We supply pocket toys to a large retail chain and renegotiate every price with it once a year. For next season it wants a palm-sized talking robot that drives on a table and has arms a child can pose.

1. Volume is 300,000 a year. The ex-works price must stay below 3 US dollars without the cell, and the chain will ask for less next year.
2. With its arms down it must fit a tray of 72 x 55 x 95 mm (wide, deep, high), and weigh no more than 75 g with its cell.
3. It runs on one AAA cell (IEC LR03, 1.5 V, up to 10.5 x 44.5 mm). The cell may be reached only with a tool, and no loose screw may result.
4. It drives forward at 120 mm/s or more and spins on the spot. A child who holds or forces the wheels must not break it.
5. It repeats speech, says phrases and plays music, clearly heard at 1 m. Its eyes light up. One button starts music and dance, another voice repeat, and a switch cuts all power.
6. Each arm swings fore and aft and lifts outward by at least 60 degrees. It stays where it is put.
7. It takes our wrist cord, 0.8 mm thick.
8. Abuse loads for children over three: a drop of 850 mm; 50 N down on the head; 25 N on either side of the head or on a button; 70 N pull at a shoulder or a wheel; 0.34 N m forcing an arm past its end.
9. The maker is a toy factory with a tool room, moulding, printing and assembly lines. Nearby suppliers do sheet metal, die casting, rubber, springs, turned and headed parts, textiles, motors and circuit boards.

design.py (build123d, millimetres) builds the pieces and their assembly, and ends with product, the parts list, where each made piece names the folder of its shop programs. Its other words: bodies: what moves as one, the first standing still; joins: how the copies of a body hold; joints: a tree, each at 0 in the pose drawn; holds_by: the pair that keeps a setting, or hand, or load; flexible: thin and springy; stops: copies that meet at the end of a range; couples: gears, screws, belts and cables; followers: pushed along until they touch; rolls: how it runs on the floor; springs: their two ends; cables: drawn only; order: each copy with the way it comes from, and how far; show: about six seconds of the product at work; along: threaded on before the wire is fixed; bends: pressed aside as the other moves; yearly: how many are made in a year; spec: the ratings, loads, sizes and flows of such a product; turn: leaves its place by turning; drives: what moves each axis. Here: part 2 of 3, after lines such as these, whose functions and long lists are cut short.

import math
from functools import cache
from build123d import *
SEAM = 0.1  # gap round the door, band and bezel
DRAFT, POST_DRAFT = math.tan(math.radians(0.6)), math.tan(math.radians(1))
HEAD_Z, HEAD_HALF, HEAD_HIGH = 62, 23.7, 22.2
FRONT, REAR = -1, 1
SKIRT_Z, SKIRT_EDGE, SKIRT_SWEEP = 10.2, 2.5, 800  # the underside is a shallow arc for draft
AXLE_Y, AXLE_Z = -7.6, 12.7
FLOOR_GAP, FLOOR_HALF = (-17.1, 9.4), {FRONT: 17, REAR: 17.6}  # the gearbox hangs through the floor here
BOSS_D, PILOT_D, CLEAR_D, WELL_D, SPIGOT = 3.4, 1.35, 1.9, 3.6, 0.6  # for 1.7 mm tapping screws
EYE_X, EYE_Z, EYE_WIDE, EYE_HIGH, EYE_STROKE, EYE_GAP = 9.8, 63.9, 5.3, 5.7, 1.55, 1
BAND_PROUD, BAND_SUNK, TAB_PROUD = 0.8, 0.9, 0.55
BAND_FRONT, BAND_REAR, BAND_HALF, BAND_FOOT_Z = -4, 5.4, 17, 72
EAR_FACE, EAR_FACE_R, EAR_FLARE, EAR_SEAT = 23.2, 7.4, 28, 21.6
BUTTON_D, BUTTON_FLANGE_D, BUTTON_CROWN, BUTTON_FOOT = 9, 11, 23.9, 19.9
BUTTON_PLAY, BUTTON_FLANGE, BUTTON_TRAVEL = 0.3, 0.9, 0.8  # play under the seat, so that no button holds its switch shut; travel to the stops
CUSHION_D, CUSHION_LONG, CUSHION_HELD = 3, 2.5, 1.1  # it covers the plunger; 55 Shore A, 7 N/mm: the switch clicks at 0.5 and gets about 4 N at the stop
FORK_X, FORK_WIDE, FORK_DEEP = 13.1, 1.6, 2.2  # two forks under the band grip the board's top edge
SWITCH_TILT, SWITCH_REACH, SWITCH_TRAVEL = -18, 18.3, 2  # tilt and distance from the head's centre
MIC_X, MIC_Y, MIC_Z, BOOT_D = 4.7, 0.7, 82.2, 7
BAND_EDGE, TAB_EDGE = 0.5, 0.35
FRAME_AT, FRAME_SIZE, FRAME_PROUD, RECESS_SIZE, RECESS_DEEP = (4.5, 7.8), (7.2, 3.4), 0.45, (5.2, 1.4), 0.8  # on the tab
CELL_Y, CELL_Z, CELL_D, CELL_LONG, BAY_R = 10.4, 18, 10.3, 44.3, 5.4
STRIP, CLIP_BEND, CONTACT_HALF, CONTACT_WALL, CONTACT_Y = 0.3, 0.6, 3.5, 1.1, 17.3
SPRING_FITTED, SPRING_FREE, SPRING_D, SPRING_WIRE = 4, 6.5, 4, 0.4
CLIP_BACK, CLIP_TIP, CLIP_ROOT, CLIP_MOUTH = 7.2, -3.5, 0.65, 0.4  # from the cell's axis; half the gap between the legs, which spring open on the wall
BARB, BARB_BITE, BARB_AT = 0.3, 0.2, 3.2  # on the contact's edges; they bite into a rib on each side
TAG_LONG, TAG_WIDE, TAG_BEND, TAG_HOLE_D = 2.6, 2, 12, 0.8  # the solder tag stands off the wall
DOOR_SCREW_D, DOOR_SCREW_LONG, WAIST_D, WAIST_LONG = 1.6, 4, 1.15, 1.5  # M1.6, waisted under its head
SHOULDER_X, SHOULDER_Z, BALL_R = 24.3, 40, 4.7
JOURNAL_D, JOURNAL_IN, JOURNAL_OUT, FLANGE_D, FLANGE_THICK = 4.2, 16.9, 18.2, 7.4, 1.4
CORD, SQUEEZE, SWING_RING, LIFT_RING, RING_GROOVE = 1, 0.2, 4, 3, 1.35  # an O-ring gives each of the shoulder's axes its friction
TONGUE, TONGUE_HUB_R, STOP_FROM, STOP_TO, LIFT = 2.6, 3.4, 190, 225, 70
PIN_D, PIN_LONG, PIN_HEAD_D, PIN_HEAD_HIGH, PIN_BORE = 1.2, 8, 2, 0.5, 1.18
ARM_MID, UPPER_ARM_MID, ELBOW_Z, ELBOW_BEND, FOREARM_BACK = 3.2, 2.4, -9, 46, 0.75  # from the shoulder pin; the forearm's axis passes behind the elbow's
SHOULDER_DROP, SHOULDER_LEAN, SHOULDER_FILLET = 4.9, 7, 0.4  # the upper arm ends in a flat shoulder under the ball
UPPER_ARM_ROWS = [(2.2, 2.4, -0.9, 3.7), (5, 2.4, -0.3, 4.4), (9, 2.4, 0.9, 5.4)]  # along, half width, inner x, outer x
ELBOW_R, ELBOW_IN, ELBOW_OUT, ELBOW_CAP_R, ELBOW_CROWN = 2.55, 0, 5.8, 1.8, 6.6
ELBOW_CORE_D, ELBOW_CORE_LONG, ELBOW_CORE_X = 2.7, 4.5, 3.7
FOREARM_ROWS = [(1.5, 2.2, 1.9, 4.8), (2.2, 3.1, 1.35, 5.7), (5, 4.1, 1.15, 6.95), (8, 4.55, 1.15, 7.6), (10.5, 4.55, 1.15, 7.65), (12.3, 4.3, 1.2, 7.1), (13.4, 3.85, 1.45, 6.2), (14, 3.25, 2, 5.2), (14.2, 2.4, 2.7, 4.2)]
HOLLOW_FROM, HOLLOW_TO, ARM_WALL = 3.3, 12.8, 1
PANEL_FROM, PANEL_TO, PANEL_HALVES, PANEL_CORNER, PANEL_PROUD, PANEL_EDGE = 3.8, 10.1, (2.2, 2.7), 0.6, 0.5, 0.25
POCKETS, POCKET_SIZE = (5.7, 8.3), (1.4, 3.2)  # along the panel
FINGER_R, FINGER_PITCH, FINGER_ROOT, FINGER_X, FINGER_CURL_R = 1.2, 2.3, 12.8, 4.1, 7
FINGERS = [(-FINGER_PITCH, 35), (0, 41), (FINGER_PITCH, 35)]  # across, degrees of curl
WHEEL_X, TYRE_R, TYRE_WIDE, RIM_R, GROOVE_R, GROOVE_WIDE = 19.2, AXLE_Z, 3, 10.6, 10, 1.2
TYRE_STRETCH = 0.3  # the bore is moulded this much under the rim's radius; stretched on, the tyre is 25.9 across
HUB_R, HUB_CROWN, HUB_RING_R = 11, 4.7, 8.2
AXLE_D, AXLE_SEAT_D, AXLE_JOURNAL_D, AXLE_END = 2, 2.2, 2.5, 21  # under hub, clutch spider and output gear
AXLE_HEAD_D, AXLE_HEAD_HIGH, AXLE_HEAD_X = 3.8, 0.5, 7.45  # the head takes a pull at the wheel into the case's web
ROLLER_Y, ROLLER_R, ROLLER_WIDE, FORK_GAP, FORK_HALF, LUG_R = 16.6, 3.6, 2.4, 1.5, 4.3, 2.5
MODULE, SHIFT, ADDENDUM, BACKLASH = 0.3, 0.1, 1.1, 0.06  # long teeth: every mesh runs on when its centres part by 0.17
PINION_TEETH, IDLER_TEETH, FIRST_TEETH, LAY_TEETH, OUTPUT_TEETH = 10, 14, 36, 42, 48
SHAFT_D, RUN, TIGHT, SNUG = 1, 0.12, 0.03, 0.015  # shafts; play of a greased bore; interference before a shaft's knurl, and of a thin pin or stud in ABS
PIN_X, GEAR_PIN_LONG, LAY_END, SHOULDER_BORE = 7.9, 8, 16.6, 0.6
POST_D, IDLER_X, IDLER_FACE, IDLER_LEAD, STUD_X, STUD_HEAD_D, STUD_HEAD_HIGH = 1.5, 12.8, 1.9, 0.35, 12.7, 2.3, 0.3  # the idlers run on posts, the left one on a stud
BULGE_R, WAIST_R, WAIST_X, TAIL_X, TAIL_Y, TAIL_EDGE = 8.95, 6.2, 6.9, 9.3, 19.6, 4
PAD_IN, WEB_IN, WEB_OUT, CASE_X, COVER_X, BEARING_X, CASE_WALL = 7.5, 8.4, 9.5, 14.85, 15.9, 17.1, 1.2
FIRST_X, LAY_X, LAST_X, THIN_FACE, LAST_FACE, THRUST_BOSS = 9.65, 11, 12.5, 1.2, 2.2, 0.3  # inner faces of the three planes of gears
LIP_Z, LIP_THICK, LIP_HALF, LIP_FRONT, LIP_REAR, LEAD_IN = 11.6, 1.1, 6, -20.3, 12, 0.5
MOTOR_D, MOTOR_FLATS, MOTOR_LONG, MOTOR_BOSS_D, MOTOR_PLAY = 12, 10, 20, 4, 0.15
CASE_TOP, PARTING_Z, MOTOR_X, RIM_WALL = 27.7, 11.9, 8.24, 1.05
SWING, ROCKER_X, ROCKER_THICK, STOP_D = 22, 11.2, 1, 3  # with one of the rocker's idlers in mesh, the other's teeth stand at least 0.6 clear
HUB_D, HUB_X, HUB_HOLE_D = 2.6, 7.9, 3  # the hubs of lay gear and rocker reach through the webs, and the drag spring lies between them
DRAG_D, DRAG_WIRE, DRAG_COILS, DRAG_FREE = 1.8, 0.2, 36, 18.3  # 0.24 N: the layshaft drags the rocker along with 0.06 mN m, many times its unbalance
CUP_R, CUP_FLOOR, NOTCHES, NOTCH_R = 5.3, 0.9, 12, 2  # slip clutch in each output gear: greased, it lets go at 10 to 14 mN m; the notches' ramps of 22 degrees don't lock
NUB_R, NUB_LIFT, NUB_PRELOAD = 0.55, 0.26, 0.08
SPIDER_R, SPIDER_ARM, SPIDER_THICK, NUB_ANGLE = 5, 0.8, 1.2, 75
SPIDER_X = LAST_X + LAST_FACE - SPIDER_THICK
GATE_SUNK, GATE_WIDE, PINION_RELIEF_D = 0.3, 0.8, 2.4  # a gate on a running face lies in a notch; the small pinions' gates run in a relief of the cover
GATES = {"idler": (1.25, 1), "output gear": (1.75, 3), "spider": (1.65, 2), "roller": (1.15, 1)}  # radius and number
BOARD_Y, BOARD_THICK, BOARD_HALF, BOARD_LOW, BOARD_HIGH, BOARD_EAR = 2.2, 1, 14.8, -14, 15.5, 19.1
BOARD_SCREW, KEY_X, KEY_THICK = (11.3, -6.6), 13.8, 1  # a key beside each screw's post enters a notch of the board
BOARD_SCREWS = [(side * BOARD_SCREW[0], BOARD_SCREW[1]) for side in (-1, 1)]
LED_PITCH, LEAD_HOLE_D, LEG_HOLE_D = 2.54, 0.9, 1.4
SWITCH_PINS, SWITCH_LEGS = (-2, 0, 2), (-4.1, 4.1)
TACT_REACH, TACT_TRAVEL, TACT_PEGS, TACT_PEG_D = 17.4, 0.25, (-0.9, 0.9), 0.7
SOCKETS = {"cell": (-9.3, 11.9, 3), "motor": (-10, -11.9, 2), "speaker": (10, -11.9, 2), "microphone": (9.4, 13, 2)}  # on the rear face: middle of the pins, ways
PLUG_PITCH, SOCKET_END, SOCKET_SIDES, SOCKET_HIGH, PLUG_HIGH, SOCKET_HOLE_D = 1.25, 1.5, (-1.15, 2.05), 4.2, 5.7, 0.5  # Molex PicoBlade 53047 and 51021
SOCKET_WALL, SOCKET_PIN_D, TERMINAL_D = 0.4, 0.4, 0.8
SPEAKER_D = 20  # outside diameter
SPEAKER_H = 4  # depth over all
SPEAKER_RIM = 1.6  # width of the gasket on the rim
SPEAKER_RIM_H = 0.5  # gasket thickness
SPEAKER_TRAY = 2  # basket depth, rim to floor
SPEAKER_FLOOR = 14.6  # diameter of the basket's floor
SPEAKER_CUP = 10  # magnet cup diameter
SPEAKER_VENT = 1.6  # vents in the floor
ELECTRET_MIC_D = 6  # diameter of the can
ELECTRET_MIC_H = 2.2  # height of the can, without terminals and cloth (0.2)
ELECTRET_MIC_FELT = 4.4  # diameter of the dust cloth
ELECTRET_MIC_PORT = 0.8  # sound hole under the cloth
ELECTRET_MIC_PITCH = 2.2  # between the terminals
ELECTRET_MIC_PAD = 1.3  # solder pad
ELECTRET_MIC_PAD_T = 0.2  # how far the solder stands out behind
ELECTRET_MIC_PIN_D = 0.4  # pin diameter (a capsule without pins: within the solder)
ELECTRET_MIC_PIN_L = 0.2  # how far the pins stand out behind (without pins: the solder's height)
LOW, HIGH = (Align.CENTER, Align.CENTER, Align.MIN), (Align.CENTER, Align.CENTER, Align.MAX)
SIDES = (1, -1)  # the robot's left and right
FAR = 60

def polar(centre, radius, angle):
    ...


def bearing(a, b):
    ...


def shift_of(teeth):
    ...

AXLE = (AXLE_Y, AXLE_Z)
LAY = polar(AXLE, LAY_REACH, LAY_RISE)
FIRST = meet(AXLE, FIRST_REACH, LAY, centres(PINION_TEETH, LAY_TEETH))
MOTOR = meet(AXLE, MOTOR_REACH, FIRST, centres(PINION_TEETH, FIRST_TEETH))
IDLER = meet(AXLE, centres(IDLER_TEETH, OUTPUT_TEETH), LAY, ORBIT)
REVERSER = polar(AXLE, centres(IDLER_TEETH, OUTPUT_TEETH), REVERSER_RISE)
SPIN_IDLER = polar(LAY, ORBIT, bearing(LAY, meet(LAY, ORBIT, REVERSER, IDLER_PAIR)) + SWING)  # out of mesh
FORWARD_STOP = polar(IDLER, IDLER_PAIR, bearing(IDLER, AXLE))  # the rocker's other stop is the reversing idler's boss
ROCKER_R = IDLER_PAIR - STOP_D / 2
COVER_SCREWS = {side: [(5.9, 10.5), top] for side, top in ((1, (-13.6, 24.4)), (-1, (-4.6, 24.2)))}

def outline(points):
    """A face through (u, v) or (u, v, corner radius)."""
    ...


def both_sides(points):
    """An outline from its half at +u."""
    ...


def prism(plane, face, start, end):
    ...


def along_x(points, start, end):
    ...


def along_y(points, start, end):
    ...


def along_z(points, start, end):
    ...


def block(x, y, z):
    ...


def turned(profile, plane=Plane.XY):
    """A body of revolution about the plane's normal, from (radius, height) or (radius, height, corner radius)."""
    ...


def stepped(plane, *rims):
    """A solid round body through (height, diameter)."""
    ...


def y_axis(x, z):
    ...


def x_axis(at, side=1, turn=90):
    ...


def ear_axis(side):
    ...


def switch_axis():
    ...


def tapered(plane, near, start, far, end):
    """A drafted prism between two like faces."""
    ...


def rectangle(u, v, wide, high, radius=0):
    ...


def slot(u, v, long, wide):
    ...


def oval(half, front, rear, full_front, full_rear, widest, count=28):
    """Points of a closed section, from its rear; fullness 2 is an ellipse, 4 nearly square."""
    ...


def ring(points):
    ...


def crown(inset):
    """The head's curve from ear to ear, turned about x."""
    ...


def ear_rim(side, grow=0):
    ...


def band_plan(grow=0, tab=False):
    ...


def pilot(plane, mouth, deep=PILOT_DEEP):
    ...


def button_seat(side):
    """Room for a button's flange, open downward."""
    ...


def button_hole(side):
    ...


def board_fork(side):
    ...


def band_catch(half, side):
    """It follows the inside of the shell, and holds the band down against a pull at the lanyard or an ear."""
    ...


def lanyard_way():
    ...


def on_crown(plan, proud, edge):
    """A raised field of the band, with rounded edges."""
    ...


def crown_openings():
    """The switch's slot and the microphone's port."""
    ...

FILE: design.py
@cache
def make_head_band():
    foot = EAR_FACE - 8
    ear = [(0, foot), (EAR_FACE_R + 8 * math.tan(math.radians(EAR_FLARE)), foot), (EAR_FACE_R, EAR_FACE, 0.9), (0, EAR_FACE)]
    mic = Plane((MIC_X, MIC_Y, MIC_Z))
    frame, recess = [prism(Plane.XY, rectangle(*FRAME_AT, *size, corner), BAND_FOOT_Z, 2 * FAR) for size, corner in ((FRAME_SIZE, 0.6), (RECESS_SIZE, 0.3))]
    with BuildPart() as part:
        add(on_crown(band_plan(), BAND_PROUD, BAND_EDGE))
        add(on_crown(band_plan(tab=True), TAB_PROUD, TAB_EDGE))
        add(on_crown(frame, TAB_PROUD + FRAME_PROUD, TAB_EDGE))
        add(recess.cut(crown(RECESS_DEEP - TAB_PROUD - FRAME_PROUD)), mode=Mode.SUBTRACT)
        for side in SIDES:
            add(turned(ear, ear_axis(side)).intersect(ear_rim(side)))
        add(crown(BAND_SUNK), mode=Mode.SUBTRACT)
        add([band_catch(half, side) for half in (FRONT, REAR) for side in SIDES])
        add(stepped(mic, (-2.8, BOOT_D + 1.8), (4, BOOT_D + 1.95)).cut(lanyard_way()).intersect(crown(0)))  # microphone socket
        add(stepped(mic, (-3, BOOT_D + 0.4), (-2.5, BOOT_D - 0.1), (0, BOOT_D - 0.1)), mode=Mode.SUBTRACT)
        for side in SIDES:
            add(button_seat(side), mode=Mode.SUBTRACT)
            add(button_hole(side), mode=Mode.SUBTRACT)
            add(board_fork(side))
        add(crown_openings(), mode=Mode.SUBTRACT)
    return part.part


@cache
def make_ear_button():
    r, flange = BUTTON_D / 2, EAR_SEAT - BUTTON_PLAY
    under, floor, bore = flange - BUTTON_FLANGE, BUTTON_FOOT + CUSHION_LONG, (CUSHION_D - 0.05) / 2
    mouth = floor - CUSHION_HELD
    with BuildPart() as part:
        with BuildSketch(Plane.XZ):
            with BuildLine():
                rim = (r - 0.03, EAR_FACE - 0.5)
                Spline((0, BUTTON_CROWN), (r - 1.2, BUTTON_CROWN - 0.55), rim, tangents=((1, 0), (0.5, -1)))
                Polyline(rim, (r, flange), (BUTTON_FLANGE_D / 2, flange), (BUTTON_FLANGE_D / 2, under), (r - 1, under), (r - 1.1, EAR_FACE - 1.1),
                         (bore + 0.95, floor), (bore + 0.9, mouth), (bore + 0.3, mouth), (bore, mouth + 0.3), (bore, floor), (0, floor), (0, BUTTON_CROWN))
            make_face()
        revolve(axis=Axis.Z)
    return part.part


def make_button_cushion():
    return revolved([(0, 0), (CUSHION_D / 2, 0, 0.2), (CUSHION_D / 2, CUSHION_LONG, 0.2), (0, CUSHION_LONG)])


# ---- Arms, drawn for the left side about the shoulder pin
def pin_seat(face):
    """Bore and head seats for a cross pin between two faces, along the plane's normal."""
    sunk = face - PIN_HEAD_HIGH
    half = [(sunk, PIN_BORE), (sunk, PIN_HEAD_D + SEAM), (face + 1, PIN_HEAD_D + SEAM)]
    return [*[(-s, d) for s, d in reversed(half)], *half]


def sector(radius, start, end, inner=0):
    with BuildSketch() as face:
        with BuildLine():
            for r in (radius, inner):
                CenterArc((0, 0), r, start, end - start)
            for angle in (start, end):
                Line(polar((0, 0), inner, angle), polar((0, 0), radius, angle))
        make_face()
    return prism(Plane.XZ, face.sketch, -BALL_R, BALL_R)


def stop_tip():
    return polar((0, 0), TONGUE_HUB_R + 0.15, STOP_TO)[1]


def fork_gap():
    half, lean = TONGUE / 2 + SEAM, FAR * DRAFT
    return along_x(both_sides([(half + lean, stop_tip() - FAR), (half, stop_tip()), (half + lean, stop_tip() + FAR)]), -BALL_R - SEAM, FAR)


@cache
def make_shoulder_ball():
    out, inner = JOURNAL_OUT + SEAM - SHOULDER_X, JOURNAL_IN - SEAM - SHOULDER_X
    with BuildPart() as part:
        with BuildSketch():
            with BuildLine():
                CenterArc((0, 0), BALL_R, 0, 90)
                Polyline((0, BALL_R), (out + 0.3, BALL_R), (out, BALL_R - 0.3), (out, JOURNAL_D / 2), (inner, JOURNAL_D / 2), (inner, FLANGE_D / 2), (inner - FLANGE_THICK + 0.4, FLANGE_D / 2), (inner - FLANGE_THICK, FLANGE_D / 2 - 0.4), (inner - FLANGE_THICK, 0), (BALL_R, 0))
            make_face()
        revolve(axis=Axis.X)
        add(fork_gap().cut(sector(2 * BALL_R, STOP_FROM, STOP_TO, TONGUE_HUB_R + 0.15)), mode=Mode.SUBTRACT)  # a block in the slot stops the arm both ways
        cheek = [(TONGUE / 2, 2 * BALL_R - 1.3), (TONGUE / 2 + 0.5, 2 * BALL_R - 0.3)]
        add(block((0, FAR), (-cheek[1][0], cheek[1][0]), (-FAR, FAR)).cut(stepped(y_axis(0, 0), *[(-y, d) for y, d in reversed(cheek)], *cheek)), mode=Mode.SUBTRACT)  # lead-in for the tongue
        add(stepped(y_axis(0, 0), *pin_seat(BALL_R)), mode=Mode.SUBTRACT)
    return part.part


def forearm_plane():
    """At the elbow: its x runs across the forearm, its y inward, its normal toward the hand."""
    down, ahead = polar((0, 0), 1, ELBOW_BEND)
    return Plane((0, FOREARM_BACK * down, ELBOW_Z - FOREARM_BACK * ahead), x_dir=(0, -down, ahead), z_dir=(0, -ahead, -down))


def limb(plane, rows, full_in, full_out, out=0, widest=ARM_MID):
    """A loft through (along, half width, inner x, outer x), widest at the arm's parting."""
    def section(along, half, inner, outer):
        return ring([plane.origin + plane.z_dir * along + plane.x_dir * v + Vector(x + out, 0, 0) for v, x in oval(half, outer, inner, full_out, full_in, widest, 24)])
    return Solid.make_loft([section(*row) for row in rows])


def curl_plane():
    """The fingers curl about its normal; they start on its x and turn toward its y."""
    plane = forearm_plane()
    return Plane(plane.origin + plane.z_dir * FINGER_ROOT + Vector(FINGER_X - FINGER_CURL_R, 0, 0), x_dir=(1, 0, 0), z_dir=Vector(1, 0, 0).cross(plane.z_dir))


def finger(across, curl):
    plane = curl_plane().offset(across)
    with BuildPart() as body:
        with BuildSketch(Plane(plane.from_local_coords((FINGER_CURL_R, 0, 0)), x_dir=(-1, 0, 0), z_dir=plane.y_dir)):
            Circle(FINGER_R)
        revolve(axis=Axis(plane.origin, plane.z_dir), revolution_arc=curl)
        with Locations(Plane(plane.from_local_coords(polar((0, 0), FINGER_CURL_R, curl)), x_dir=-plane.y_dir, z_dir=(1, 0, 0))):
            Sphere(FINGER_R + 0.05)
    return body.part


def forearm_face():
    """Along and across the forearm, seen from outside."""
    return Plane(forearm_plane().origin, x_dir=forearm_plane().z_dir, z_dir=(1, 0, 0))


def arm_hollows():
    """Forearm, elbow and upper arm are cored out from the body's side."""
    rows = [(along, half - ARM_WALL, -3, outer - ARM_WALL - 0.1) for along, half, _, outer in FOREARM_ROWS[1:-2]]
    ends = [rectangle((HOLLOW_FROM + HOLLOW_TO) / 2, 0, HOLLOW_TO - HOLLOW_FROM - less, FAR / 2) for less in (0, 0.8)]
    forearm = limb(forearm_plane(), rows, 4, 3, widest=0).intersect(tapered(forearm_face(), ends[0], 0.5, ends[1], 8))
    mouth, floor = [slot((ELBOW_CORE_LONG - ELBOW_CORE_D) / 2, 0, ELBOW_CORE_LONG - less, ELBOW_CORE_D - less) for less in (0, 0.3)]
    return [*forearm.solids(), tapered(x_axis((0, ELBOW_Z)), mouth, -1, floor, ELBOW_CORE_X)]


def tongue_side(way, reach=FAR / 4):
    """Room for a cheek of the ball's fork, down to the arm's flat shoulder. The rear face has the O-ring's groove"""
    face, mean, floor = TONGUE / 2, (LIFT_RING + CORD) / 2, TONGUE / 2 + 2 * SEAM - (CORD - SQUEEZE)
    bore, plane = (PIN_D + RUN) / 2, Plane((0, 0, 0), x_dir=(0, 0, 1), z_dir=(0, way, 0)).rotated((0, -SHOULDER_LEAN, 0))
    near, far = [rectangle(0, 0, 2 * (SHOULDER_DROP + grow), 2 * (SHOULDER_DROP + 1 + grow)) for grow in (0, 2.5 * POST_DRAFT * (reach - face))]
    with BuildPart() as room:
        add(tapered(plane, near, face, far, reach))
        fillet(room.faces().sort_by(Axis(plane.origin, plane.z_dir))[0].edges().sort_by(Axis.Z)[0], SHOULDER_FILLET)
        add(stepped(plane, (0, 2 * bore), (face - 0.3, 2 * bore), (face, 2 * bore + 0.6)))
        if way > 0:
            add(turned([(mean + side * RING_GROOVE / 2, y) for side, y in ((-1, face), (-1, floor), (1, floor), (1, face))], plane))
    return room.part


def forearm_panel():
    """A square plate on the back of the forearm, with two pockets."""
    face = forearm_face()
    corners = [(along, way * half, PANEL_CORNER) for way in SIDES for along, half in list(zip((PANEL_FROM, PANEL_TO), PANEL_HALVES))[::way]]
    with BuildPart() as panel:
        add(limb(forearm_plane(), FOREARM_ROWS, 5, 2.6, PANEL_PROUD))
        add(prism(face, outline(corners), ARM_MID + 1, FAR), mode=Mode.INTERSECT)
        fillet(panel.faces().sort_by(Axis.X)[-1].edges(), PANEL_EDGE)
        add([prism(face, rectangle(along, 0, *POCKET_SIZE, 0.4), ARM_MID, FAR) for along in POCKETS], mode=Mode.SUBTRACT)
    return panel.part


@cache
def make_left_arm():
    upper = Plane((0, 0, 0), x_dir=(0, 1, 0), z_dir=(0, 0, -1))
    with BuildPart() as tongue:
        Sphere(BALL_R, rotation=(90, 0, 180))
        add(sector(2 * BALL_R, STOP_FROM - LIFT, STOP_TO, TONGUE_HUB_R), mode=Mode.SUBTRACT)
        add(limb(upper, UPPER_ARM_ROWS, 5, 5, widest=UPPER_ARM_MID))
        add([tongue_side(way) for way in SIDES], mode=Mode.SUBTRACT)
    with BuildPart() as elbow:  # a false pivot: a low dome in a ring
        with BuildSketch(Plane.XY.offset(ELBOW_Z)):
            with BuildLine():
                dome = TangentArc((ELBOW_CROWN, 0), (ELBOW_OUT, ELBOW_CAP_R), tangent=(0, 1))
                Polyline(dome @ 1, (ELBOW_OUT, ELBOW_R - 0.05), (ARM_MID, ELBOW_R), (ELBOW_IN, ELBOW_R - 0.05), (ELBOW_IN, 0), dome @ 0)
            make_face()
            fillet(vertices().group_by(Axis.Y)[-2], 0.3)
        revolve(axis=Axis((0, 0, ELBOW_Z), (1, 0, 0)))
    with BuildPart() as part:
        add([tongue.part, limb(forearm_plane(), FOREARM_ROWS, 5, 2.6)])
        add(elbow.part)
        add(forearm_panel())
        for across, curl in FINGERS:
            add(finger(across, curl))
        add(arm_hollows(), mode=Mode.SUBTRACT)
    return part.part


@cache
def make_right_arm():
    with BuildPart() as part:
        add(make_left_arm())
        mirror(about=Plane.YZ, mode=Mode.REPLACE)
    return part.part


def pin_profile(d=PIN_D, long=PIN_LONG, head_d=PIN_HEAD_D, head_high=PIN_HEAD_HIGH):
    return [(0, -long), (d / 2 - 0.15, -long), (d / 2, -long + 0.3), (d / 2, 0), (head_d / 2, 0), (head_d / 2, head_high - 0.15), (head_d / 2 - 0.2, head_high), (0, head_high)]


def stud_profile():
    return pin_profile(POST_D, BEARING_X - STUD_X, STUD_HEAD_D, STUD_HEAD_HIGH)


def axle_profile():
    """From under the head; each seat passes freely through the bores before it."""
    seat, end, head = SPIDER_X - AXLE_HEAD_X, AXLE_END - AXLE_HEAD_X, AXLE_HEAD_D / 2
    rims = [(AXLE_JOURNAL_D, 0), (AXLE_JOURNAL_D, seat), (AXLE_SEAT_D, seat), (AXLE_SEAT_D, seat + SPIDER_THICK - 0.1), (AXLE_D, seat + SPIDER_THICK + 0.1), (AXLE_D, end - 0.3), (0.7 * AXLE_D, end)]
    return [(0, -AXLE_HEAD_HIGH), (head - 0.2, -AXLE_HEAD_HIGH), (head, 0.15 - AXLE_HEAD_HIGH), (head, 0), *[(d / 2, s) for d, s in rims], (0, end)]


def shaft_profile(d, long):
    return [(0, 0), (0.35 * d, 0), (d / 2, 0.3), (d / 2, long - 0.3), (0.35 * d, long), (0, long)]


def revolved(profile):
    with BuildPart() as part:
        with BuildSketch(Plane.XZ):
            add(outline(profile))
        revolve(axis=Axis.Z)
    return part.part


def make_cross_pin():
    return revolved(pin_profile())


def make_idler_stud():
    return revolved(stud_profile())


def make_half_axle():
    return revolved(axle_profile())


def make_layshaft():
    return revolved(shaft_profile(SHAFT_D, 2 * LAY_END))


# ---- Wheels, about the tyre's middle plane
def make_wheel_hub():
    side, groove, bore = TYRE_WIDE / 2, GROOVE_WIDE / 2, (AXLE_D - TIGHT) / 2
    foot, floor = BEARING_X + 0.15 - WHEEL_X, AXLE_END - WHEEL_X
    with BuildPart() as part:
        with BuildSketch(Plane.XZ):
            with BuildLine():
                ThreePointArc((0, HUB_CROWN), (HUB_RING_R / 2, HUB_CROWN - 0.25), (HUB_RING_R, HUB_CROWN - 1.05))
                Line((HUB_RING_R, HUB_CROWN - 1.05), (HUB_RING_R + 0.3, HUB_CROWN - 1.35))
                ThreePointArc((HUB_RING_R + 0.3, HUB_CROWN - 1.35), (HUB_R - 1, side + 1.2), (HUB_R, side + 0.6))
                Polyline((HUB_R, side + 0.6), (HUB_R, side), (RIM_R, side), (RIM_R, groove), (GROOVE_R, groove), (GROOVE_R, -groove), (RIM_R, -groove), (RIM_R, -side + 0.3), (RIM_R - 0.3, -side),
                         (GROOVE_R - 1.1, -side), (GROOVE_R - 1.2, side), (HUB_RING_R - 0.6, HUB_CROWN - 2.2), (2.15, HUB_CROWN - 1.3), (2, foot), (bore + 0.3, foot), (bore, foot + 0.3), (bore, floor), (0, floor), (0, HUB_CROWN))
            make_face()
        revolve(axis=Axis.Z)
    return part.part


def make_tyre():
    side, groove, rim, bead = TYRE_WIDE / 2, GROOVE_WIDE / 2, RIM_R - TYRE_STRETCH, GROOVE_R - TYRE_STRETCH
    with BuildPart() as part:
        with BuildSketch(Plane.XZ):
            with BuildLine():
                ThreePointArc((TYRE_R - side, side), (TYRE_R, 0), (TYRE_R - side, -side))
                Polyline((TYRE_R - side, -side), (rim, -side), (rim, -groove), (bead, -groove), (bead, groove), (rim, groove), (rim, side), (TYRE_R - side, side))
            make_face()
        revolve(axis=Axis.Z)
    return part.part


def gate_notches(name, face, side=1):
    """In the upper (1) or lower (-1) end face, outward from the bore."""
    radius, count = GATES[name]
    notch = block((0, radius + 0.7 * GATE_WIDE), (-GATE_WIDE / 2, GATE_WIDE / 2), (face - side * GATE_SUNK, face + side))
    return [notch.rotate(Axis.Z, 360 * k / count) for k in range(count)]

def make_roller():
    bore, side = PIN_D / 2 + SEAM, ROLLER_WIDE / 2
    with BuildPart() as part:
        add(revolved([(bore, -side - 0.15), (1.5, -side - 0.15), (1.7, -side), (ROLLER_R, -side, 1.1), (ROLLER_R, side, 1.1), (1.7, side), (1.5, side + 0.15), (bore, side + 0.15)]))
        add(gate_notches("roller", side + 0.15), mode=Mode.SUBTRACT)
    return part.part


# ---- Gears: 20 degree involute, a tooth on +x, the inner face on z = 0
@cache
def gear_face(teeth):
    pitch, pressure, shift = MODULE * teeth / 2, math.radians(20), shift_of(teeth)
    base, tip, root = pitch * math.cos(pressure), pitch + MODULE * (ADDENDUM + shift), pitch - MODULE * (ADDENDUM + 0.25 - shift)
    at_base = (MODULE * (math.pi / 2 + 2 * shift * math.tan(pressure)) - BACKLASH / 2) / (2 * pitch) + math.tan(pressure) - pressure

    def flank(radius, middle, way):
        roll = math.acos(min(base / radius, 1))
        return polar((0, 0), radius, middle + way * math.degrees(at_base - math.tan(roll) + roll))

    start, edges = max(base, root), []
    for k in range(teeth):
        middle = 360 * k / teeth
        for way in SIDES:
            edges.append(Edge.make_three_point_arc(*[flank(r, middle, way) for r in (start, (start + tip) / 2, tip)]))
            if root < base:
                edges.append(Edge.make_line(flank(root, middle, way), flank(base, middle, way)))
        edges.append(Edge.make_line(flank(tip, middle, -1), flank(tip, middle, 1)))
        edges.append(Edge.make_line(flank(root, middle, 1), flank(root, middle + 360 / teeth, -1)))
    return Face(Wire(edges))


def gear(rims, bore, hub=None):
    """rims: (teeth, from, to); hub: (diameter, from, to)."""
    low, high = min(r[1] for r in rims + [hub or rims[0]]), max(r[2] for r in rims)
    with BuildPart() as part:
        for teeth, start, end in rims:
            with BuildSketch(Plane.XY.offset(start)):
                add(gear_face(teeth))
            extrude(amount=end - start)
        if hub:
            add(stepped(Plane.XY, (hub[1], hub[0] - 0.05), (hub[2], hub[0])))
        add(stepped(Plane.XY, (low, bore + 0.3), (low + 0.3, bore), (high, bore)), mode=Mode.SUBTRACT)
    return part.part


def make_pinion():
    return gear([(PINION_TEETH, 0, LAST_FACE)], SHAFT_D - TIGHT)


def make_idler():
    """The teeth's ends are chamfered, and find their mesh as it goes in."""
    tip = MODULE * (IDLER_TEETH + 2 * ADDENDUM) + 0.1
    with BuildPart() as part:
        add(gear([(IDLER_TEETH, 0, IDLER_FACE)], POST_D + RUN))
        add(stepped(Plane.XY, (0, tip - 1.3), (IDLER_LEAD, tip), (IDLER_FACE - IDLER_LEAD, tip), (IDLER_FACE, tip - 1.3)), mode=Mode.INTERSECT)
        add(gate_notches("idler", IDLER_FACE), mode=Mode.SUBTRACT)
    return part.part


def make_first_gear():
    """A boss keeps the wheel off the case's web."""
    return gear([(FIRST_TEETH, THRUST_BOSS, THIN_FACE), (PINION_TEETH, THIN_FACE, LAST_X - 0.15 - FIRST_X)], SHAFT_D + RUN, (3.5, 0, THRUST_BOSS))


def make_lay_gear():
    return gear([(LAY_TEETH, 0, THIN_FACE), (PINION_TEETH, THIN_FACE, LAST_X + LAST_FACE - LAY_X)], SHAFT_D - TIGHT, (HUB_D, HUB_X - LAY_X, 0))


def make_output_gear():
    """It runs free on its axle, and drives through the spider in its notched cup."""
    with BuildPart() as part:
        add(gear([(OUTPUT_TEETH, 0, LAST_FACE)], AXLE_JOURNAL_D + RUN, (AXLE_JOURNAL_D + 1.8, WEB_OUT + SEAM - LAST_X, 0)))
        with BuildSketch(Plane.XY.offset(CUP_FLOOR)):
            Circle(CUP_R)
            with PolarLocations(CUP_R + NUB_LIFT - NUB_PRELOAD - NOTCH_R, NOTCHES, NUB_ANGLE):
                Circle(NOTCH_R)
        extrude(amount=LAST_FACE, mode=Mode.SUBTRACT)
        add(gate_notches("output gear", WEB_OUT + SEAM - LAST_X, -1), mode=Mode.SUBTRACT)
    return part.part


def make_clutch_spider():
    """Four spring arms, two leading and two trailing, so that it slips alike both ways."""
    bore = AXLE_SEAT_D - TIGHT
    with BuildPart() as part:
        with BuildSketch():
            Circle(SPIDER_R)
            Circle(SPIDER_R - SPIDER_ARM, mode=Mode.SUBTRACT)
            for turn in (90, 270):
                add(outline([(0, 0), *[polar((0, 0), FAR, turn + way * (90 - NUB_ANGLE)) for way in (-1, 1)]]), mode=Mode.SUBTRACT)
            Rectangle(2 * SPIDER_R - SPIDER_ARM, 1.2)
            Circle(AXLE_SEAT_D)
            with Locations([polar((0, 0), CUP_R + NUB_LIFT - NUB_R, turn + way * NUB_ANGLE) for turn in (0, 180) for way in SIDES]):
                Circle(NUB_R)
        extrude(amount=SPIDER_THICK)
        add(stepped(Plane.XY, (0, 2 * CUP_R - 0.1), (0.4, 2 * (CUP_R + NUB_LIFT) + 0.1), (SPIDER_THICK, 2 * (CUP_R + NUB_LIFT) + 0.1)), mode=Mode.INTERSECT)  # lead-in on the nubs
        add(stepped(Plane.XY, (0, bore + 0.2), (0.15, bore), (SPIDER_THICK, bore)), mode=Mode.SUBTRACT)
        add(gate_notches("spider", SPIDER_THICK), mode=Mode.SUBTRACT)
    return part.part


def idler_post(at, start):
    """A shoulder and the post that an idler runs on, on the right side."""
    end = CASE_X - 0.15
    return stepped(x_axis(at, -1), (start, STOP_D), (IDLER_X - SEAM, STOP_D - 0.05), (IDLER_X - SEAM, POST_D), (end - 0.3, POST_D), (end, POST_D - 0.5))


def make_rocker():
    """It carries the forward and the spin idler round the layshaft, so that only one can be in mesh; origin on that shaft."""
    posts, axis = [(y - LAY[0], z - LAY[1]) for y, z in (IDLER, SPIN_IDLER)], x_axis((0, 0), -1)
    face, bore = ROCKER_X + ROCKER_THICK, SHAFT_D + RUN
    with BuildPart() as part:
        add(prism(Plane.YZ, belt([(at, ROCKER_R) for at in posts]), -face, -ROCKER_X))
        add([idler_post(at, face) for at in posts])
        add(stepped(axis, (HUB_X, HUB_D - 0.5), (HUB_X + 0.3, HUB_D - 0.05), (face, HUB_D), (LAST_X, HUB_D - 0.5)))  # its end rubs on the pinion
        add(stepped(axis, (HUB_X, bore + 0.2), (HUB_X + 0.2, bore), (LAST_X, bore)), mode=Mode.SUBTRACT)
    return part.part


def make_drag_spring():
    return coil(DRAG_D, DRAG_WIRE, 2 * HUB_X)


# ---- Gearbox case: a trough between two gear pockets, each shut by a cover
def belt(wheels):
    """The outline round circles (centre, radius), counter-clockwise; a negative radius is a hollow."""
    runs = []
    for (a, ra), (b, rb) in zip(wheels, wheels[1:] + wheels[:1]):
        normal = bearing(a, b) - math.degrees(math.acos((ra - rb) / math.dist(a, b)))
        runs.append((polar(a, ra, normal), polar(b, rb, normal)))
    with BuildSketch() as face:
        with BuildLine():
            for (start, end), (following, _) in zip(runs, runs[1:] + runs[:1]):
                TangentArc(end, following, tangent=Line(start, end) % 1)
        make_face()
    return face.sketch


def pocket_line(side, inset=0):
    def around(teeth):
        return MODULE * (teeth / 2 + ADDENDUM - SHIFT) + 0.2 + CASE_WALL

    rear, top = COVER_SCREWS[side]
    upper = [(LAY, around(LAY_TEETH)), (FIRST, around(FIRST_TEETH)), (top, 2.9)] if side > 0 else [(SPIN_IDLER, ROCKER_R + 0.3 + CASE_WALL), (LAY, 4.4), (top, 2.9), (MOTOR, MOTOR_D / 2 + 1.4)]
    return belt([(at, r - inset) for at, r in [(AXLE, BULGE_R), ((rear[0] - 4, rear[1] - 4.45), -1.5), (rear, 2.9), *upper]])


def pocket(side, near, start, far, end):
    return tapered(Plane.YZ, pocket_line(side, near), side * start, pocket_line(side, far), side * end)


def motor_line(grow=0):
    with BuildSketch() as line:
        Circle(MOTOR_D / 2 + grow)
        Rectangle(MOTOR_FLATS + 2 * grow, 2 * MOTOR_D, mode=Mode.INTERSECT)
    return line.sketch


def between_webs(grow=0):
    foot = WEB_IN - CASE_TOP * DRAFT + grow
    return along_y(both_sides([(foot, 0), (foot + FAR * DRAFT, FAR)]), -FAR, FAR)


def roller_axis():
    return x_axis((ROLLER_Y, ROLLER_R))


def web_pad(side):
    """It thickens the web behind the axle's head and the gear pin, clear of the motor."""
    foot, top = AXLE_Z - WAIST_R + 0.6, CASE_TOP - 1.3
    line = [(AXLE_Y - 2.6, foot), (AXLE_Y + 5.2, foot), (AXLE_Y + 4.8, top), (AXLE_Y + 0.9, top), (AXLE_Y + 0.75, AXLE_Z + 3.6), (AXLE_Y - 2.5, AXLE_Z + 0.9)]
    lean = [(side * x, z) for x, z in ((PAD_IN - DRAFT * (AXLE_Z - foot), foot), (WEB_IN + 0.3, foot), (WEB_IN + 0.3, top), (PAD_IN + DRAFT * (top - AXLE_Z), top))]
    return along_x(line, 0, side * FAR).intersect(along_y(lean, -FAR, FAR))


def case_bores(side):
    """The holes of one gear pocket, along x."""
    def bore(at, *rims):
        return stepped(x_axis(at, side), *rims)

    axle, pin = AXLE_JOURNAL_D + RUN, SHAFT_D - SNUG
    bores = [bore(AXLE, (PAD_IN - 0.2, axle), (LAST_X, axle)), bore(LAY, (WEB_IN - 0.5, HUB_HOLE_D), (WEB_OUT - 0.3, HUB_HOLE_D), (WEB_OUT + 0.1, HUB_HOLE_D + 0.8))]
    if side < 0:
        return [*bores, prism(x_axis(MOTOR, side, 0), motor_line(SEAM / 2), WEB_IN - 1, WEB_OUT + 1)]
    seat = bore(FIRST, (PAD_IN - 0.2, SHOULDER_BORE), (PIN_X, SHOULDER_BORE), (PIN_X, pin), (WEB_OUT - 0.3, pin), (WEB_OUT + 0.1, pin + 0.6))
    return [*bores, seat, bore(MOTOR, (WEB_IN - 1, MOTOR_BOSS_D + SEAM), (LAST_X, MOTOR_BOSS_D + SEAM))]


def wire_notch():
    return block((-LAST_X + 0.3, -FAR), (MOTOR[0] - 4.2, MOTOR[0] - 1.6), (MOTOR[1] + 4.2, CASE_TOP))


def rear_tab(side):
    """It lies on the rear floor, against a cheek."""
    low, root = LIP_Z + SEAM, FLOOR_GAP[1] - 1.6
    plan = [(side * x, y) for x, y in ((WAIST_X, root), (CASE_X, root), (CASE_X, LIP_REAR - LEAD_IN), (CASE_X - LEAD_IN, LIP_REAR), (WAIST_X, LIP_REAR))]
    return along_z(plan, 0, FAR).intersect(along_x([(root, low), (LIP_REAR - 0.8, low), (LIP_REAR, low + LEAD_IN), (LIP_REAR, low + LIP_THICK), (root, low + LIP_THICK)], -FAR, FAR))


@cache
def make_gearbox_case():
    bottom, top, floor = AXLE_Z - WAIST_R, LIP_Z + LIP_THICK, AXLE_Z - WAIST_R + CASE_WALL
    plan = lambda grow: outline(both_sides([(TAIL_X - 0.1 + grow, AXLE_Y), (TAIL_X - 0.1 + grow, TAIL_Y + grow, TAIL_EDGE + grow)]))
    lug = [(ROLLER_Y - LUG_R - 0.1, bottom + 0.5), (ROLLER_Y - LUG_R, ROLLER_R - LUG_R, LUG_R - 0.1), (ROLLER_Y + LUG_R, ROLLER_R - LUG_R, LUG_R - 0.1), (ROLLER_Y + LUG_R + 0.1, bottom + 0.5)]
    with BuildPart() as keel:
        add(tapered(Plane.XY, plan(0), bottom, plan(0.07), PARTING_Z))
        add(block((-FAR, FAR), (FLOOR_GAP[1] - SEAM, FAR), (SKIRT_Z + SEAM, FAR)), mode=Mode.SUBTRACT)  # the tail bears under the shell's floor, and this step on its edge
        add(stepped(x_axis(AXLE), (-TAIL_X, 2 * BULGE_R - 0.1), (-WAIST_X, 2 * WAIST_R - 0.1), (WAIST_X, 2 * WAIST_R - 0.1), (TAIL_X, 2 * BULGE_R - 0.1)).intersect(block((-FAR, FAR), (-FAR, FAR), (0, PARTING_Z))))
        add(along_z(both_sides([(LIP_HALF, LIP_FRONT, 0.8), (LIP_HALF, FLOOR_GAP[0] + 0.4), (WEB_IN + 0.3, FLOOR_GAP[0] + 0.8), (WEB_IN + 0.3, AXLE_Y - WAIST_R + 2)]), LIP_Z, top))
    with BuildPart() as trough:
        add(along_x([(AXLE_Y - WAIST_R + CASE_WALL, FAR), (AXLE_Y - WAIST_R + CASE_WALL + 0.4, floor, 5), (FAR, floor), (FAR, FAR)], -FAR, FAR))
        add(prism(Plane.XY, outline(both_sides([(TAIL_X - 1, -FAR), (TAIL_X - 1, TAIL_Y - CASE_WALL, TAIL_EDGE - 1)])), 0, FAR), mode=Mode.INTERSECT)
        add(between_webs(), mode=Mode.INTERSECT)
        add(block((-FORK_GAP - 1, FORK_GAP + 1), (ROLLER_Y - ROLLER_R - 1.5, FAR), (0, 2 * ROLLER_R + 2.3)), mode=Mode.SUBTRACT)
    with BuildPart() as part:
        add(keel.part)
        add(along_x(lug, -FAR, FAR).intersect(along_y(both_sides([(FORK_HALF - 0.05, 0), (FORK_HALF + 0.1, 2 * ROLLER_R + 1)]), 0, FAR)))
        for side in SIDES:
            with BuildPart(mode=Mode.PRIVATE) as cup:
                add(pocket(side, -0.04, WEB_IN - 0.5, 0.04, COVER_X))
                add(rear_tab(side))
                add(between_webs(), mode=Mode.SUBTRACT)
                add(block((-TAIL_X, TAIL_X), (-FAR, AXLE_Y + WAIST_R + 1.6), (0, AXLE_Z - 3.5)), mode=Mode.SUBTRACT)
            add(cup.part)
            add(pocket(side, CASE_WALL + 0.04, WEB_OUT, CASE_WALL - 0.04, CASE_X + 0.1), mode=Mode.SUBTRACT)
            add(pocket(side, RIM_WALL, CASE_X, RIM_WALL - 0.1, COVER_X + 0.1), mode=Mode.SUBTRACT)
            add([stepped(x_axis(at, side), (WEB_OUT - 0.2, 3.8), (CASE_X, 3.7)) for at in COVER_SCREWS[side]])
            add([pilot(x_axis(at, side), CASE_X, 5.6) for at in COVER_SCREWS[side]], mode=Mode.SUBTRACT)
        add([idler_post(REVERSER, WEB_OUT - 0.2), turned([(0, WEB_OUT - 0.2), (STOP_D / 2 + 0.05, WEB_OUT - 0.2), (STOP_D / 2, LAST_X - 0.3), (0.6, LAST_X - 0.3), (0.55, WEB_OUT), (0, WEB_OUT)], x_axis(FORWARD_STOP, -1))])
        add(trough.part, mode=Mode.SUBTRACT)
        for side in SIDES:
            add(web_pad(side))
        add(along_y(both_sides([(FORK_GAP + 0.06, 0), (FORK_GAP - 0.08, 2 * ROLLER_R + 1.2)]), ROLLER_Y - ROLLER_R - 0.5, FAR), mode=Mode.SUBTRACT)
        add(case_bores(1) + case_bores(-1) + [wire_notch(), stepped(roller_axis(), *pin_seat(FORK_HALF))], mode=Mode.SUBTRACT)
    return part.part


def cover_bores(side):
    """Place, diameter and end of each bore."""
    bores = [(AXLE, AXLE_D + RUN, FAR - 1), (LAY, SHAFT_D + RUN, LAY_END + SEAM)]
    return bores + [(FIRST, SHAFT_D + RUN, PIN_X + GEAR_PIN_LONG + 0.15), (IDLER, POST_D - SNUG, FAR - 1)] if side > 0 else bores


def cover(side):
    with BuildPart() as part:
        add(pocket(side, RIM_WALL + 0.05, CASE_X, RIM_WALL + 0.02, COVER_X))
        add(stepped(x_axis(AXLE, side), (COVER_X - 0.2, 4.1), (BEARING_X, 4)))
        if side > 0:
            add(prism(Plane.YZ, belt([(FIRST, 1.5), (IDLER, 1.8), (LAY, 1.5)]), COVER_X - 0.2, BEARING_X + SEAM))
        else:
            add(stepped(x_axis(LAY, side), (COVER_X - 0.2, 3.1), (BEARING_X + SEAM, 3)))
            add(stepped(x_axis((MOTOR[0] - 3.3, MOTOR[1]), side), (MOTOR_LONG - MOTOR_X + MOTOR_PLAY, 1.8), (CASE_X + 0.2, 1.9)))  # holds the motor in
        for at, d, end in cover_bores(side):
            add(stepped(x_axis(at, side), (CASE_X, PINION_RELIEF_D if at == LAY else d + 0.7), (CASE_X + 0.35, d), (end, d), (end, SHOULDER_BORE), (FAR, SHOULDER_BORE)), mode=Mode.SUBTRACT)
        add([stepped(x_axis(at, side), (LAST_X, CLEAR_D), (FAR, CLEAR_D)) for at in COVER_SCREWS[side]], mode=Mode.SUBTRACT)
    return part.part


def make_left_cover():
    return cover(1)


def make_right_cover():
    return cover(-1)


# ---- Electrics
def barb_line():
    """Along the leg, and out from its edge: a long ramp leads in, a steep one holds."""
    return [(BARB_AT - 1.5, 0), (BARB_AT - 0.3, BARB), (BARB_AT, BARB), (BARB_AT + 0.1, 0)]


def tag_line():
    return [(0, -TAG_WIDE / 2), (TAG_LONG, -TAG_WIDE / 2, 0.6), (TAG_LONG, TAG_WIDE / 2, 0.6), (0, TAG_WIDE / 2)]


def tag_plane():
    """On the tag's inner face, from where it leaves the leg; its x runs along the tag."""
    return Plane((0, CLIP_TIP, CLIP_MOUTH), x_dir=(0, *polar((0, 0), 1, 180 - TAG_BEND)), z_dir=(0, *polar((0, 0), 1, 90 - TAG_BEND)))


def make_cell_contact():
    """A barbed clip that grips a wall of the bay, with a solder tag on its outer leg; origin on the cell's axis, in the middle of that wall."""
    def side(grow):
        return [(CLIP_TIP, CLIP_MOUTH + grow), *[(CLIP_BACK + grow, way * (CLIP_ROOT + grow), CLIP_BEND + grow) for way in SIDES], (CLIP_TIP, -CLIP_MOUTH - grow)]

    with BuildPart() as part:
        with BuildSketch(Plane.YZ):
            add(outline(side(STRIP) + side(0)[::-1]))
        extrude(amount=CONTACT_HALF + BARB, both=True)
        add(along_z(both_sides([(CONTACT_HALF, -FAR), *[(CONTACT_HALF + out, y) for y, out in barb_line()], (CONTACT_HALF, FAR)]), -FAR, FAR), mode=Mode.INTERSECT)
        with BuildSketch(tag_plane()):
            add(outline(tag_line()))
            with Locations((TAG_LONG - TAG_WIDE / 2, 0)):
                Circle(TAG_HOLE_D / 2, mode=Mode.SUBTRACT)
        extrude(amount=STRIP)
    return part.part


def coil(d, wire, long):
    with BuildPart() as part:
        Cylinder(d / 2, long, align=LOW)
        Cylinder(d / 2 - wire, long, align=LOW, mode=Mode.SUBTRACT)
    return part.part


def make_cell_spring():
    return coil(SPRING_D, SPRING_WIRE, SPRING_FITTED)


def on_board(plane, along, across=0):
    """A point of an ear's or the switch's axis in the board's coordinates."""
    point = plane.origin + plane.z_dir * along + plane.x_dir * across
    return point.X, point.Z - HEAD_Z


def board_line():
    def wing(side):
        notch = [(side * x, BOARD_SCREW[1] + way * (KEY_THICK / 2 + SEAM), *corner) for x, way, *corner in ((BOARD_HALF, -1), (KEY_X - 0.45, -1, 0.5), (KEY_X - 0.45, 1, 0.5), (BOARD_HALF, 1))]
        ear = [(*on_board(ear_axis(side), BOARD_EAR, across), corner) for across, corner in ((4.65, 0.8), (-4.3, 1))]
        return [(side * BOARD_HALF, BOARD_LOW, 1.5), *notch, (side * BOARD_HALF, 4.7, 1), *ear, (side * (FORK_X + 1.3), BOARD_HIGH, 1)]
    top = [(*on_board(switch_axis(), SWITCH_REACH + 1.6, across), 0.8) for across in (6.3, -6.2)]
    return outline([*wing(1), (top[0][0], BOARD_HIGH, 1), *top, (top[1][0] + 0.3, BOARD_HIGH, 0.5), *wing(-1)[::-1]])


def plug_pins(ways):
    return [PLUG_PITCH * (k - (ways - 1) / 2) for k in range(ways)]


def board_holes():
    holes = [(at, CLEAR_D) for at in BOARD_SCREWS] + [((x + pin, z), SOCKET_HOLE_D) for x, z, ways in SOCKETS.values() for pin in plug_pins(ways)]
    holes += [((side * EYE_X, EYE_Z - HEAD_Z + way * LED_PITCH / 2), LEAD_HOLE_D) for side in SIDES for way in SIDES]
    holes += [(on_board(ear_axis(side), TACT_REACH, across), TACT_PEG_D + SEAM) for side in SIDES for across in TACT_PEGS]
    return holes + [(on_board(switch_axis(), SWITCH_REACH, x), d) for xs, d in ((SWITCH_PINS, LEAD_HOLE_D), (SWITCH_LEGS, LEG_HOLE_D)) for x in xs]


def make_main_board():
    with BuildPart() as part:
        with BuildSketch():
            add(board_line())
            for at, d in board_holes():
                with Locations(at):
                    Circle(d / 2, mode=Mode.SUBTRACT)
        extrude(amount=BOARD_THICK)
    return part.part


# ---- Bought parts
def make_screw(d, long, point, neck=()):
    """Pan head with a cross recess."""
    with BuildPart() as part:
        add(turned([(0, -long), (point[0], -long), (d / 2, point[1] - long), *(neck or [(d / 2, 0)]), (1.6, 0), (1.6, 0.7), (1.1, 0.82 * d), (0, 0.82 * d)]))
        with BuildSketch(Plane.XY.offset(0.82 * d)):
            for turn in (0, 90):
                Rectangle(1.7, 0.4, rotation=turn)
        extrude(amount=-0.7, mode=Mode.SUBTRACT)
    return part.part


def make_door_screw():
    return make_screw(DOOR_SCREW_D, DOOR_SCREW_LONG, (0.6, 0.2), [(DOOR_SCREW_D / 2, -WAIST_LONG), (WAIST_D / 2, -WAIST_LONG), (WAIST_D / 2, 0)])


def make_sleeve(d, bore, long):
    """The door screw's insert or its washer, from z = 0 down."""
    with BuildPart() as part:
        with BuildSketch():
            Circle(d / 2)
            Circle(bore / 2, mode=Mode.SUBTRACT)
        extrude(amount=-long)
    return part.part


def make_o_ring(bore):
    with BuildPart() as part:
        Torus((bore + CORD) / 2, CORD / 2)
    return part.part


def make_dowel(long):
    return revolved([(0, 0), (0.4, 0), (0.5, 0.1), (0.5, long - 0.1), (0.4, long), (0, long)])


def make_cell():
    r = CELL_D / 2
    return revolved([(0, 0), (r - 0.4, 0), (r, 0.5), (r, CELL_LONG - 1.7), (r - 0.4, CELL_LONG - 1.2), (1.85, CELL_LONG - 1.2), (1.85, CELL_LONG), (0, CELL_LONG)])


def make_motor():
    with BuildPart() as part:
        with BuildSketch():
            add(motor_line())
        extrude(amount=-MOTOR_LONG)
        chamfer(part.faces().sort_by(Axis.Z)[-1].edges(), 0.3)
        add(stepped(Plane.XY, (-MOTOR_LONG - 0.4, MOTOR_BOSS_D), (0.9, MOTOR_BOSS_D)))
        add([block((side * 1.4 - 0.5, side * 1.4 + 0.5), (3.5, 3.8), (-MOTOR_LONG - 1.5, 1 - MOTOR_LONG)) for side in SIDES])  # terminals
        add(stepped(Plane.XY, (-MOTOR_LONG + 0.5, SHAFT_D + 0.04), (2, SHAFT_D + 0.04)), mode=Mode.SUBTRACT)
        add(stepped(Plane.XY, (-MOTOR_LONG + 4, 7.3), (-2, 7.3)), mode=Mode.SUBTRACT)  # the magnets' bore
    return part.part


def make_motor_rotor():
    return revolved([(0, 0.6 - MOTOR_LONG), (0.5, 0.6 - MOTOR_LONG), (0.5, 4.1 - MOTOR_LONG), (3.5, 4.1 - MOTOR_LONG), (3.5, -2.1), (0.5, -2.1), (0.5, 3.4), (0.4, 3.6), (0, 3.6)])


def make_speaker_basket():
    a, b, g = SPEAKER_D / 2 - SPEAKER_RIM - 0.8, SPEAKER_FLOOR / 2, -SPEAKER_RIM_H
    with BuildPart() as basket:
        with BuildSketch(Plane.XZ):  # 0.5 mm sheet, pressed to a tray with a flat rim
            with BuildLine():
                Polyline((0, -SPEAKER_TRAY), (b, -SPEAKER_TRAY), (a, g), (SPEAKER_D / 2, g), (SPEAKER_D / 2, g - 0.5), (a + 0.5, g - 0.5), (b + 0.4, -SPEAKER_TRAY - 0.5), (0, -SPEAKER_TRAY - 0.5), close=True)
            make_face()
        revolve(axis=Axis.Z)
        with PolarLocations((SPEAKER_CUP + SPEAKER_FLOOR) / 4, 6):
            Cylinder(SPEAKER_VENT / 2, 100, mode=Mode.SUBTRACT)
        with Locations((0, 0, -SPEAKER_H)):
            Cylinder(SPEAKER_CUP / 2, SPEAKER_H - SPEAKER_TRAY, align=LOW)  # the magnet in its cup
        fillet(basket.edges().group_by(Axis.Z)[0], 0.5)
    return basket.part


def make_speaker_cone():
    a, g, c = SPEAKER_D / 2 - SPEAKER_RIM, -SPEAKER_RIM_H, SPEAKER_CUP * 0.36
    roll, low = 0.07 * SPEAKER_D, -SPEAKER_TRAY + 0.6
    with BuildPart() as cone:
        with BuildSketch(Plane.XZ):  # rim, roll, cone and dome: one curve drawn twice, 0.25 mm apart
            with BuildLine():
                for up in (0, 0.25):
                    Line((a - 0.02, g + up), (a - 0.8, g + up))
                    ThreePointArc((a - 0.8, g + up), (a - 0.8 - roll / 2, g + up + 0.1 * roll), (a - 0.8 - roll, g + up))
                    Line((a - 0.8 - roll, g + up), (c, low + up))
                    ThreePointArc((c, low + up), (c / 2, low + up + 0.19 * c), (0, low + up + 0.25 * c))
                Line((a - 0.02, g), (a - 0.02, g + 0.25))
                Line((0, low + 0.25 * c), (0, low + 0.25 * c + 0.25))
            make_face()
        revolve(axis=Axis.Z)
    return cone.part


def make_speaker_gasket():
    with BuildPart() as gasket:
        Cylinder(SPEAKER_D / 2, SPEAKER_RIM_H, align=HIGH)
        Cylinder(SPEAKER_D / 2 - SPEAKER_RIM, SPEAKER_RIM_H, align=HIGH, mode=Mode.SUBTRACT)
    return gasket.part


def make_speaker_terminals():
    wide = (SPEAKER_FLOOR - SPEAKER_CUP) / 2 - 0.6
    with BuildPart() as terminals:
        with Locations((0, -(SPEAKER_FLOOR + SPEAKER_CUP) / 4, -SPEAKER_TRAY - 0.5)):
            Box(SPEAKER_CUP * 0.38, wide, 0.6, align=HIGH)
        with Locations((-SPEAKER_CUP * 0.1, -(SPEAKER_FLOOR + SPEAKER_CUP) / 4, -SPEAKER_TRAY - 1.1), (SPEAKER_CUP * 0.1, -(SPEAKER_FLOOR + SPEAKER_CUP) / 4, -SPEAKER_TRAY - 1.1)):
            Cylinder(min(wide, SPEAKER_CUP * 0.2) * 0.4, 0.2, align=HIGH)  # solder
    return terminals.part


def make_electret_mic_can():
    with BuildPart() as can:
        Cylinder(ELECTRET_MIC_D / 2, ELECTRET_MIC_H, align=LOW)
        fillet(can.edges().group_by(Axis.Z)[-1], 0.25)
        fillet(can.edges().group_by(Axis.Z)[0], 0.15)  # the edge is rolled over the board
        Cylinder(ELECTRET_MIC_D / 2 - 0.6, 0.2, align=LOW, mode=Mode.SUBTRACT)
        with Locations((0, 0, 0.2)):
            Cylinder(ELECTRET_MIC_D / 2 - 0.2, ELECTRET_MIC_H - 0.4, align=LOW, mode=Mode.SUBTRACT)
        with Locations((0, 0, ELECTRET_MIC_H)):
            Cylinder(ELECTRET_MIC_PORT / 2, 1, mode=Mode.SUBTRACT)
    return can.part


def make_electret_mic_cloth():
    with BuildPart() as cloth:
        with Locations((0, 0, ELECTRET_MIC_H)):
            Cylinder(ELECTRET_MIC_FELT / 2, 0.2, align=LOW)
    return cloth.part


def make_electret_mic_board():
    with BuildPart() as board:
        with Locations((0, 0, 0.2)):
            Cylinder(ELECTRET_MIC_D / 2 - 0.2, 0.4, align=LOW)
    return board.part


def make_electret_mic_terminals():
    with BuildPart() as terminals:
        with Locations((-ELECTRET_MIC_PITCH / 2, 0, 0.2), (ELECTRET_MIC_PITCH / 2, 0, 0.2)):
            Cylinder(ELECTRET_MIC_PAD / 2, ELECTRET_MIC_PAD_T + 0.2, align=HIGH)
            Cylinder(ELECTRET_MIC_PIN_D / 2, ELECTRET_MIC_PIN_L + 0.2, align=HIGH)
        with Locations((ELECTRET_MIC_PITCH / 2, 0, 0.2)):  # the track that joins ground to the can
            Box(ELECTRET_MIC_D / 2 - 0.6 - ELECTRET_MIC_PITCH / 2, ELECTRET_MIC_PAD / 2, 0.05, align=(Align.MIN, Align.CENTER, Align.MAX))
    return terminals.part


def make_microphone_boot():
    return revolved([(ELECTRET_MIC_D / 2 - 0.03, -0.1), (BOOT_D / 2, -0.1), (BOOT_D / 2, ELECTRET_MIC_H + 0.4), (2.3, ELECTRET_MIC_H + 0.4), (2.3, ELECTRET_MIC_H), (ELECTRET_MIC_D / 2 - 0.03, ELECTRET_MIC_H)])


def make_led():
    with BuildPart() as part:
        add(turned([(0, 0), (1.9, 0), (1.9, 1), (1.5, 1), (1.5, 5.16, 1.45), (0, 5.16)]))
        add([block((side * LED_PITCH / 2 - 0.25, side * LED_PITCH / 2 + 0.25), (-0.25, 0.25), (-4, 0.5)) for side in SIDES])
    return part.part


def make_slide_switch():
    """Right-angle type: the lever points along z, the board lies at +y."""
    with BuildPart() as part:
        Box(8.6, 2 * BOARD_Y, 4.5)
        add(block((-2.05, 2.05), (-1.05, 1.05), (1.2, 3)), mode=Mode.SUBTRACT)
        add([block((x - 0.3, x + 0.3), (0, BOARD_Y + 2.2), (-0.2, 0.2)) for x in SWITCH_PINS] + [block((x - 0.15, x + 0.15), (0, BOARD_Y + 2.2), (-0.55, 0.55)) for x in SWITCH_LEGS])
    return part.part


def make_slide_switch_lever():
    with BuildPart() as part:
        with BuildSketch(Plane.XZ):
            add(outline([(-1, 1.25), (1, 1.25), (1, 6.3), (0.55, 6.3), (0, 5.7), (-0.55, 6.3), (-1, 6.3)]))
        extrude(amount=1, both=True)
    return part.part


def make_tact_switch():
    """Side-push type: the plunger points along z, the board lies at y = 0."""
    with BuildPart() as part:
        add(block((-2.3, 2.3), (-2.6, 0), (-1.4, 1.4)))
        add([block((side * 2, side * 3), (-0.2, 0), (-0.6, 0.6)) for side in SIDES])
        add([stepped(y_axis(x, 0), (0, TACT_PEG_D), (0.6, TACT_PEG_D)) for x in TACT_PEGS])
        add(block((-1.05, 1.05), (-2.15, -0.85), (0.2, 2)), mode=Mode.SUBTRACT)
    return part.part


def make_tact_plunger():
    with BuildPart() as part:
        add(block((-1, 1), (-2.1, -0.9), (0.2 + TACT_TRAVEL, BUTTON_FOOT - TACT_REACH)))
    return part.part


def socket_block(ways, inset, low, high):
    half = plug_pins(ways)[-1] + SOCKET_END - inset
    return block((-half, half), (SOCKET_SIDES[0] + inset, SOCKET_SIDES[1] - inset), (low, high))


def plug_key(grow=0):
    return block((-0.5 - grow, 0.5 + grow), (SOCKET_SIDES[1] - 0.6, SOCKET_SIDES[1] + grow), (2 - grow, SOCKET_HIGH + grow))


def socket_pins(ways, d, low, high):
    return [stepped(Plane((x, 0, 0)), (low, d), (high, d)) for x in plug_pins(ways)]


def make_socket(ways):
    """It stands on z = 0; a slot in one wall takes the plug's key."""
    with BuildPart() as part:
        add(socket_block(ways, 0, 0, SOCKET_HIGH))
        add([socket_block(ways, SOCKET_WALL, 1, FAR), plug_key(0.05)], mode=Mode.SUBTRACT)
        add(socket_pins(ways, SOCKET_PIN_D, 0, 1), mode=Mode.SUBTRACT)
    return part.part

def make_socket_pin():
    return revolved([(0, -BOARD_THICK - 1), (SOCKET_PIN_D / 2, -BOARD_THICK - 1), (SOCKET_PIN_D / 2, 3.3), (0, 3.3)])


def make_plug(ways):
    with BuildPart() as part:
        add([socket_block(ways, SOCKET_WALL - TIGHT / 2, 1.7, SOCKET_HIGH), socket_block(ways, 0, SOCKET_HIGH, PLUG_HIGH), plug_key()])
        add(socket_pins(ways, TERMINAL_D, 0, PLUG_HIGH), mode=Mode.SUBTRACT)
    return part.part


def make_plug_terminal():
    """It is crimped on its lead, and its two leaves spring on the pin."""
    half = (SOCKET_PIN_D - TIGHT) / 2
    with BuildPart() as part:
        add(stepped(Plane.XY, (1.9, TERMINAL_D), (PLUG_HIGH, TERMINAL_D)))
        add(block((-FAR, FAR), (-half, half), (0, SOCKET_HIGH)), mode=Mode.SUBTRACT)
    return part.part


def pin_places(*names, wired=False):
    """Of the three ways of the cell's plug, the middle one has no lead."""
    return [at(socket_plane(name)) * Pos(x, 0) for name in names for x in plug_pins(SOCKETS[name][2]) if x or not wired]


def socket_plane(name):
    x, z, _ = SOCKETS[name]
    return Plane((x, BOARD_Y + BOARD_THICK, HEAD_Z + z), x_dir=(-1, 0, 0), z_dir=(0, 1, 0))


def at(plane, along=0):
    return plane.offset(along).location
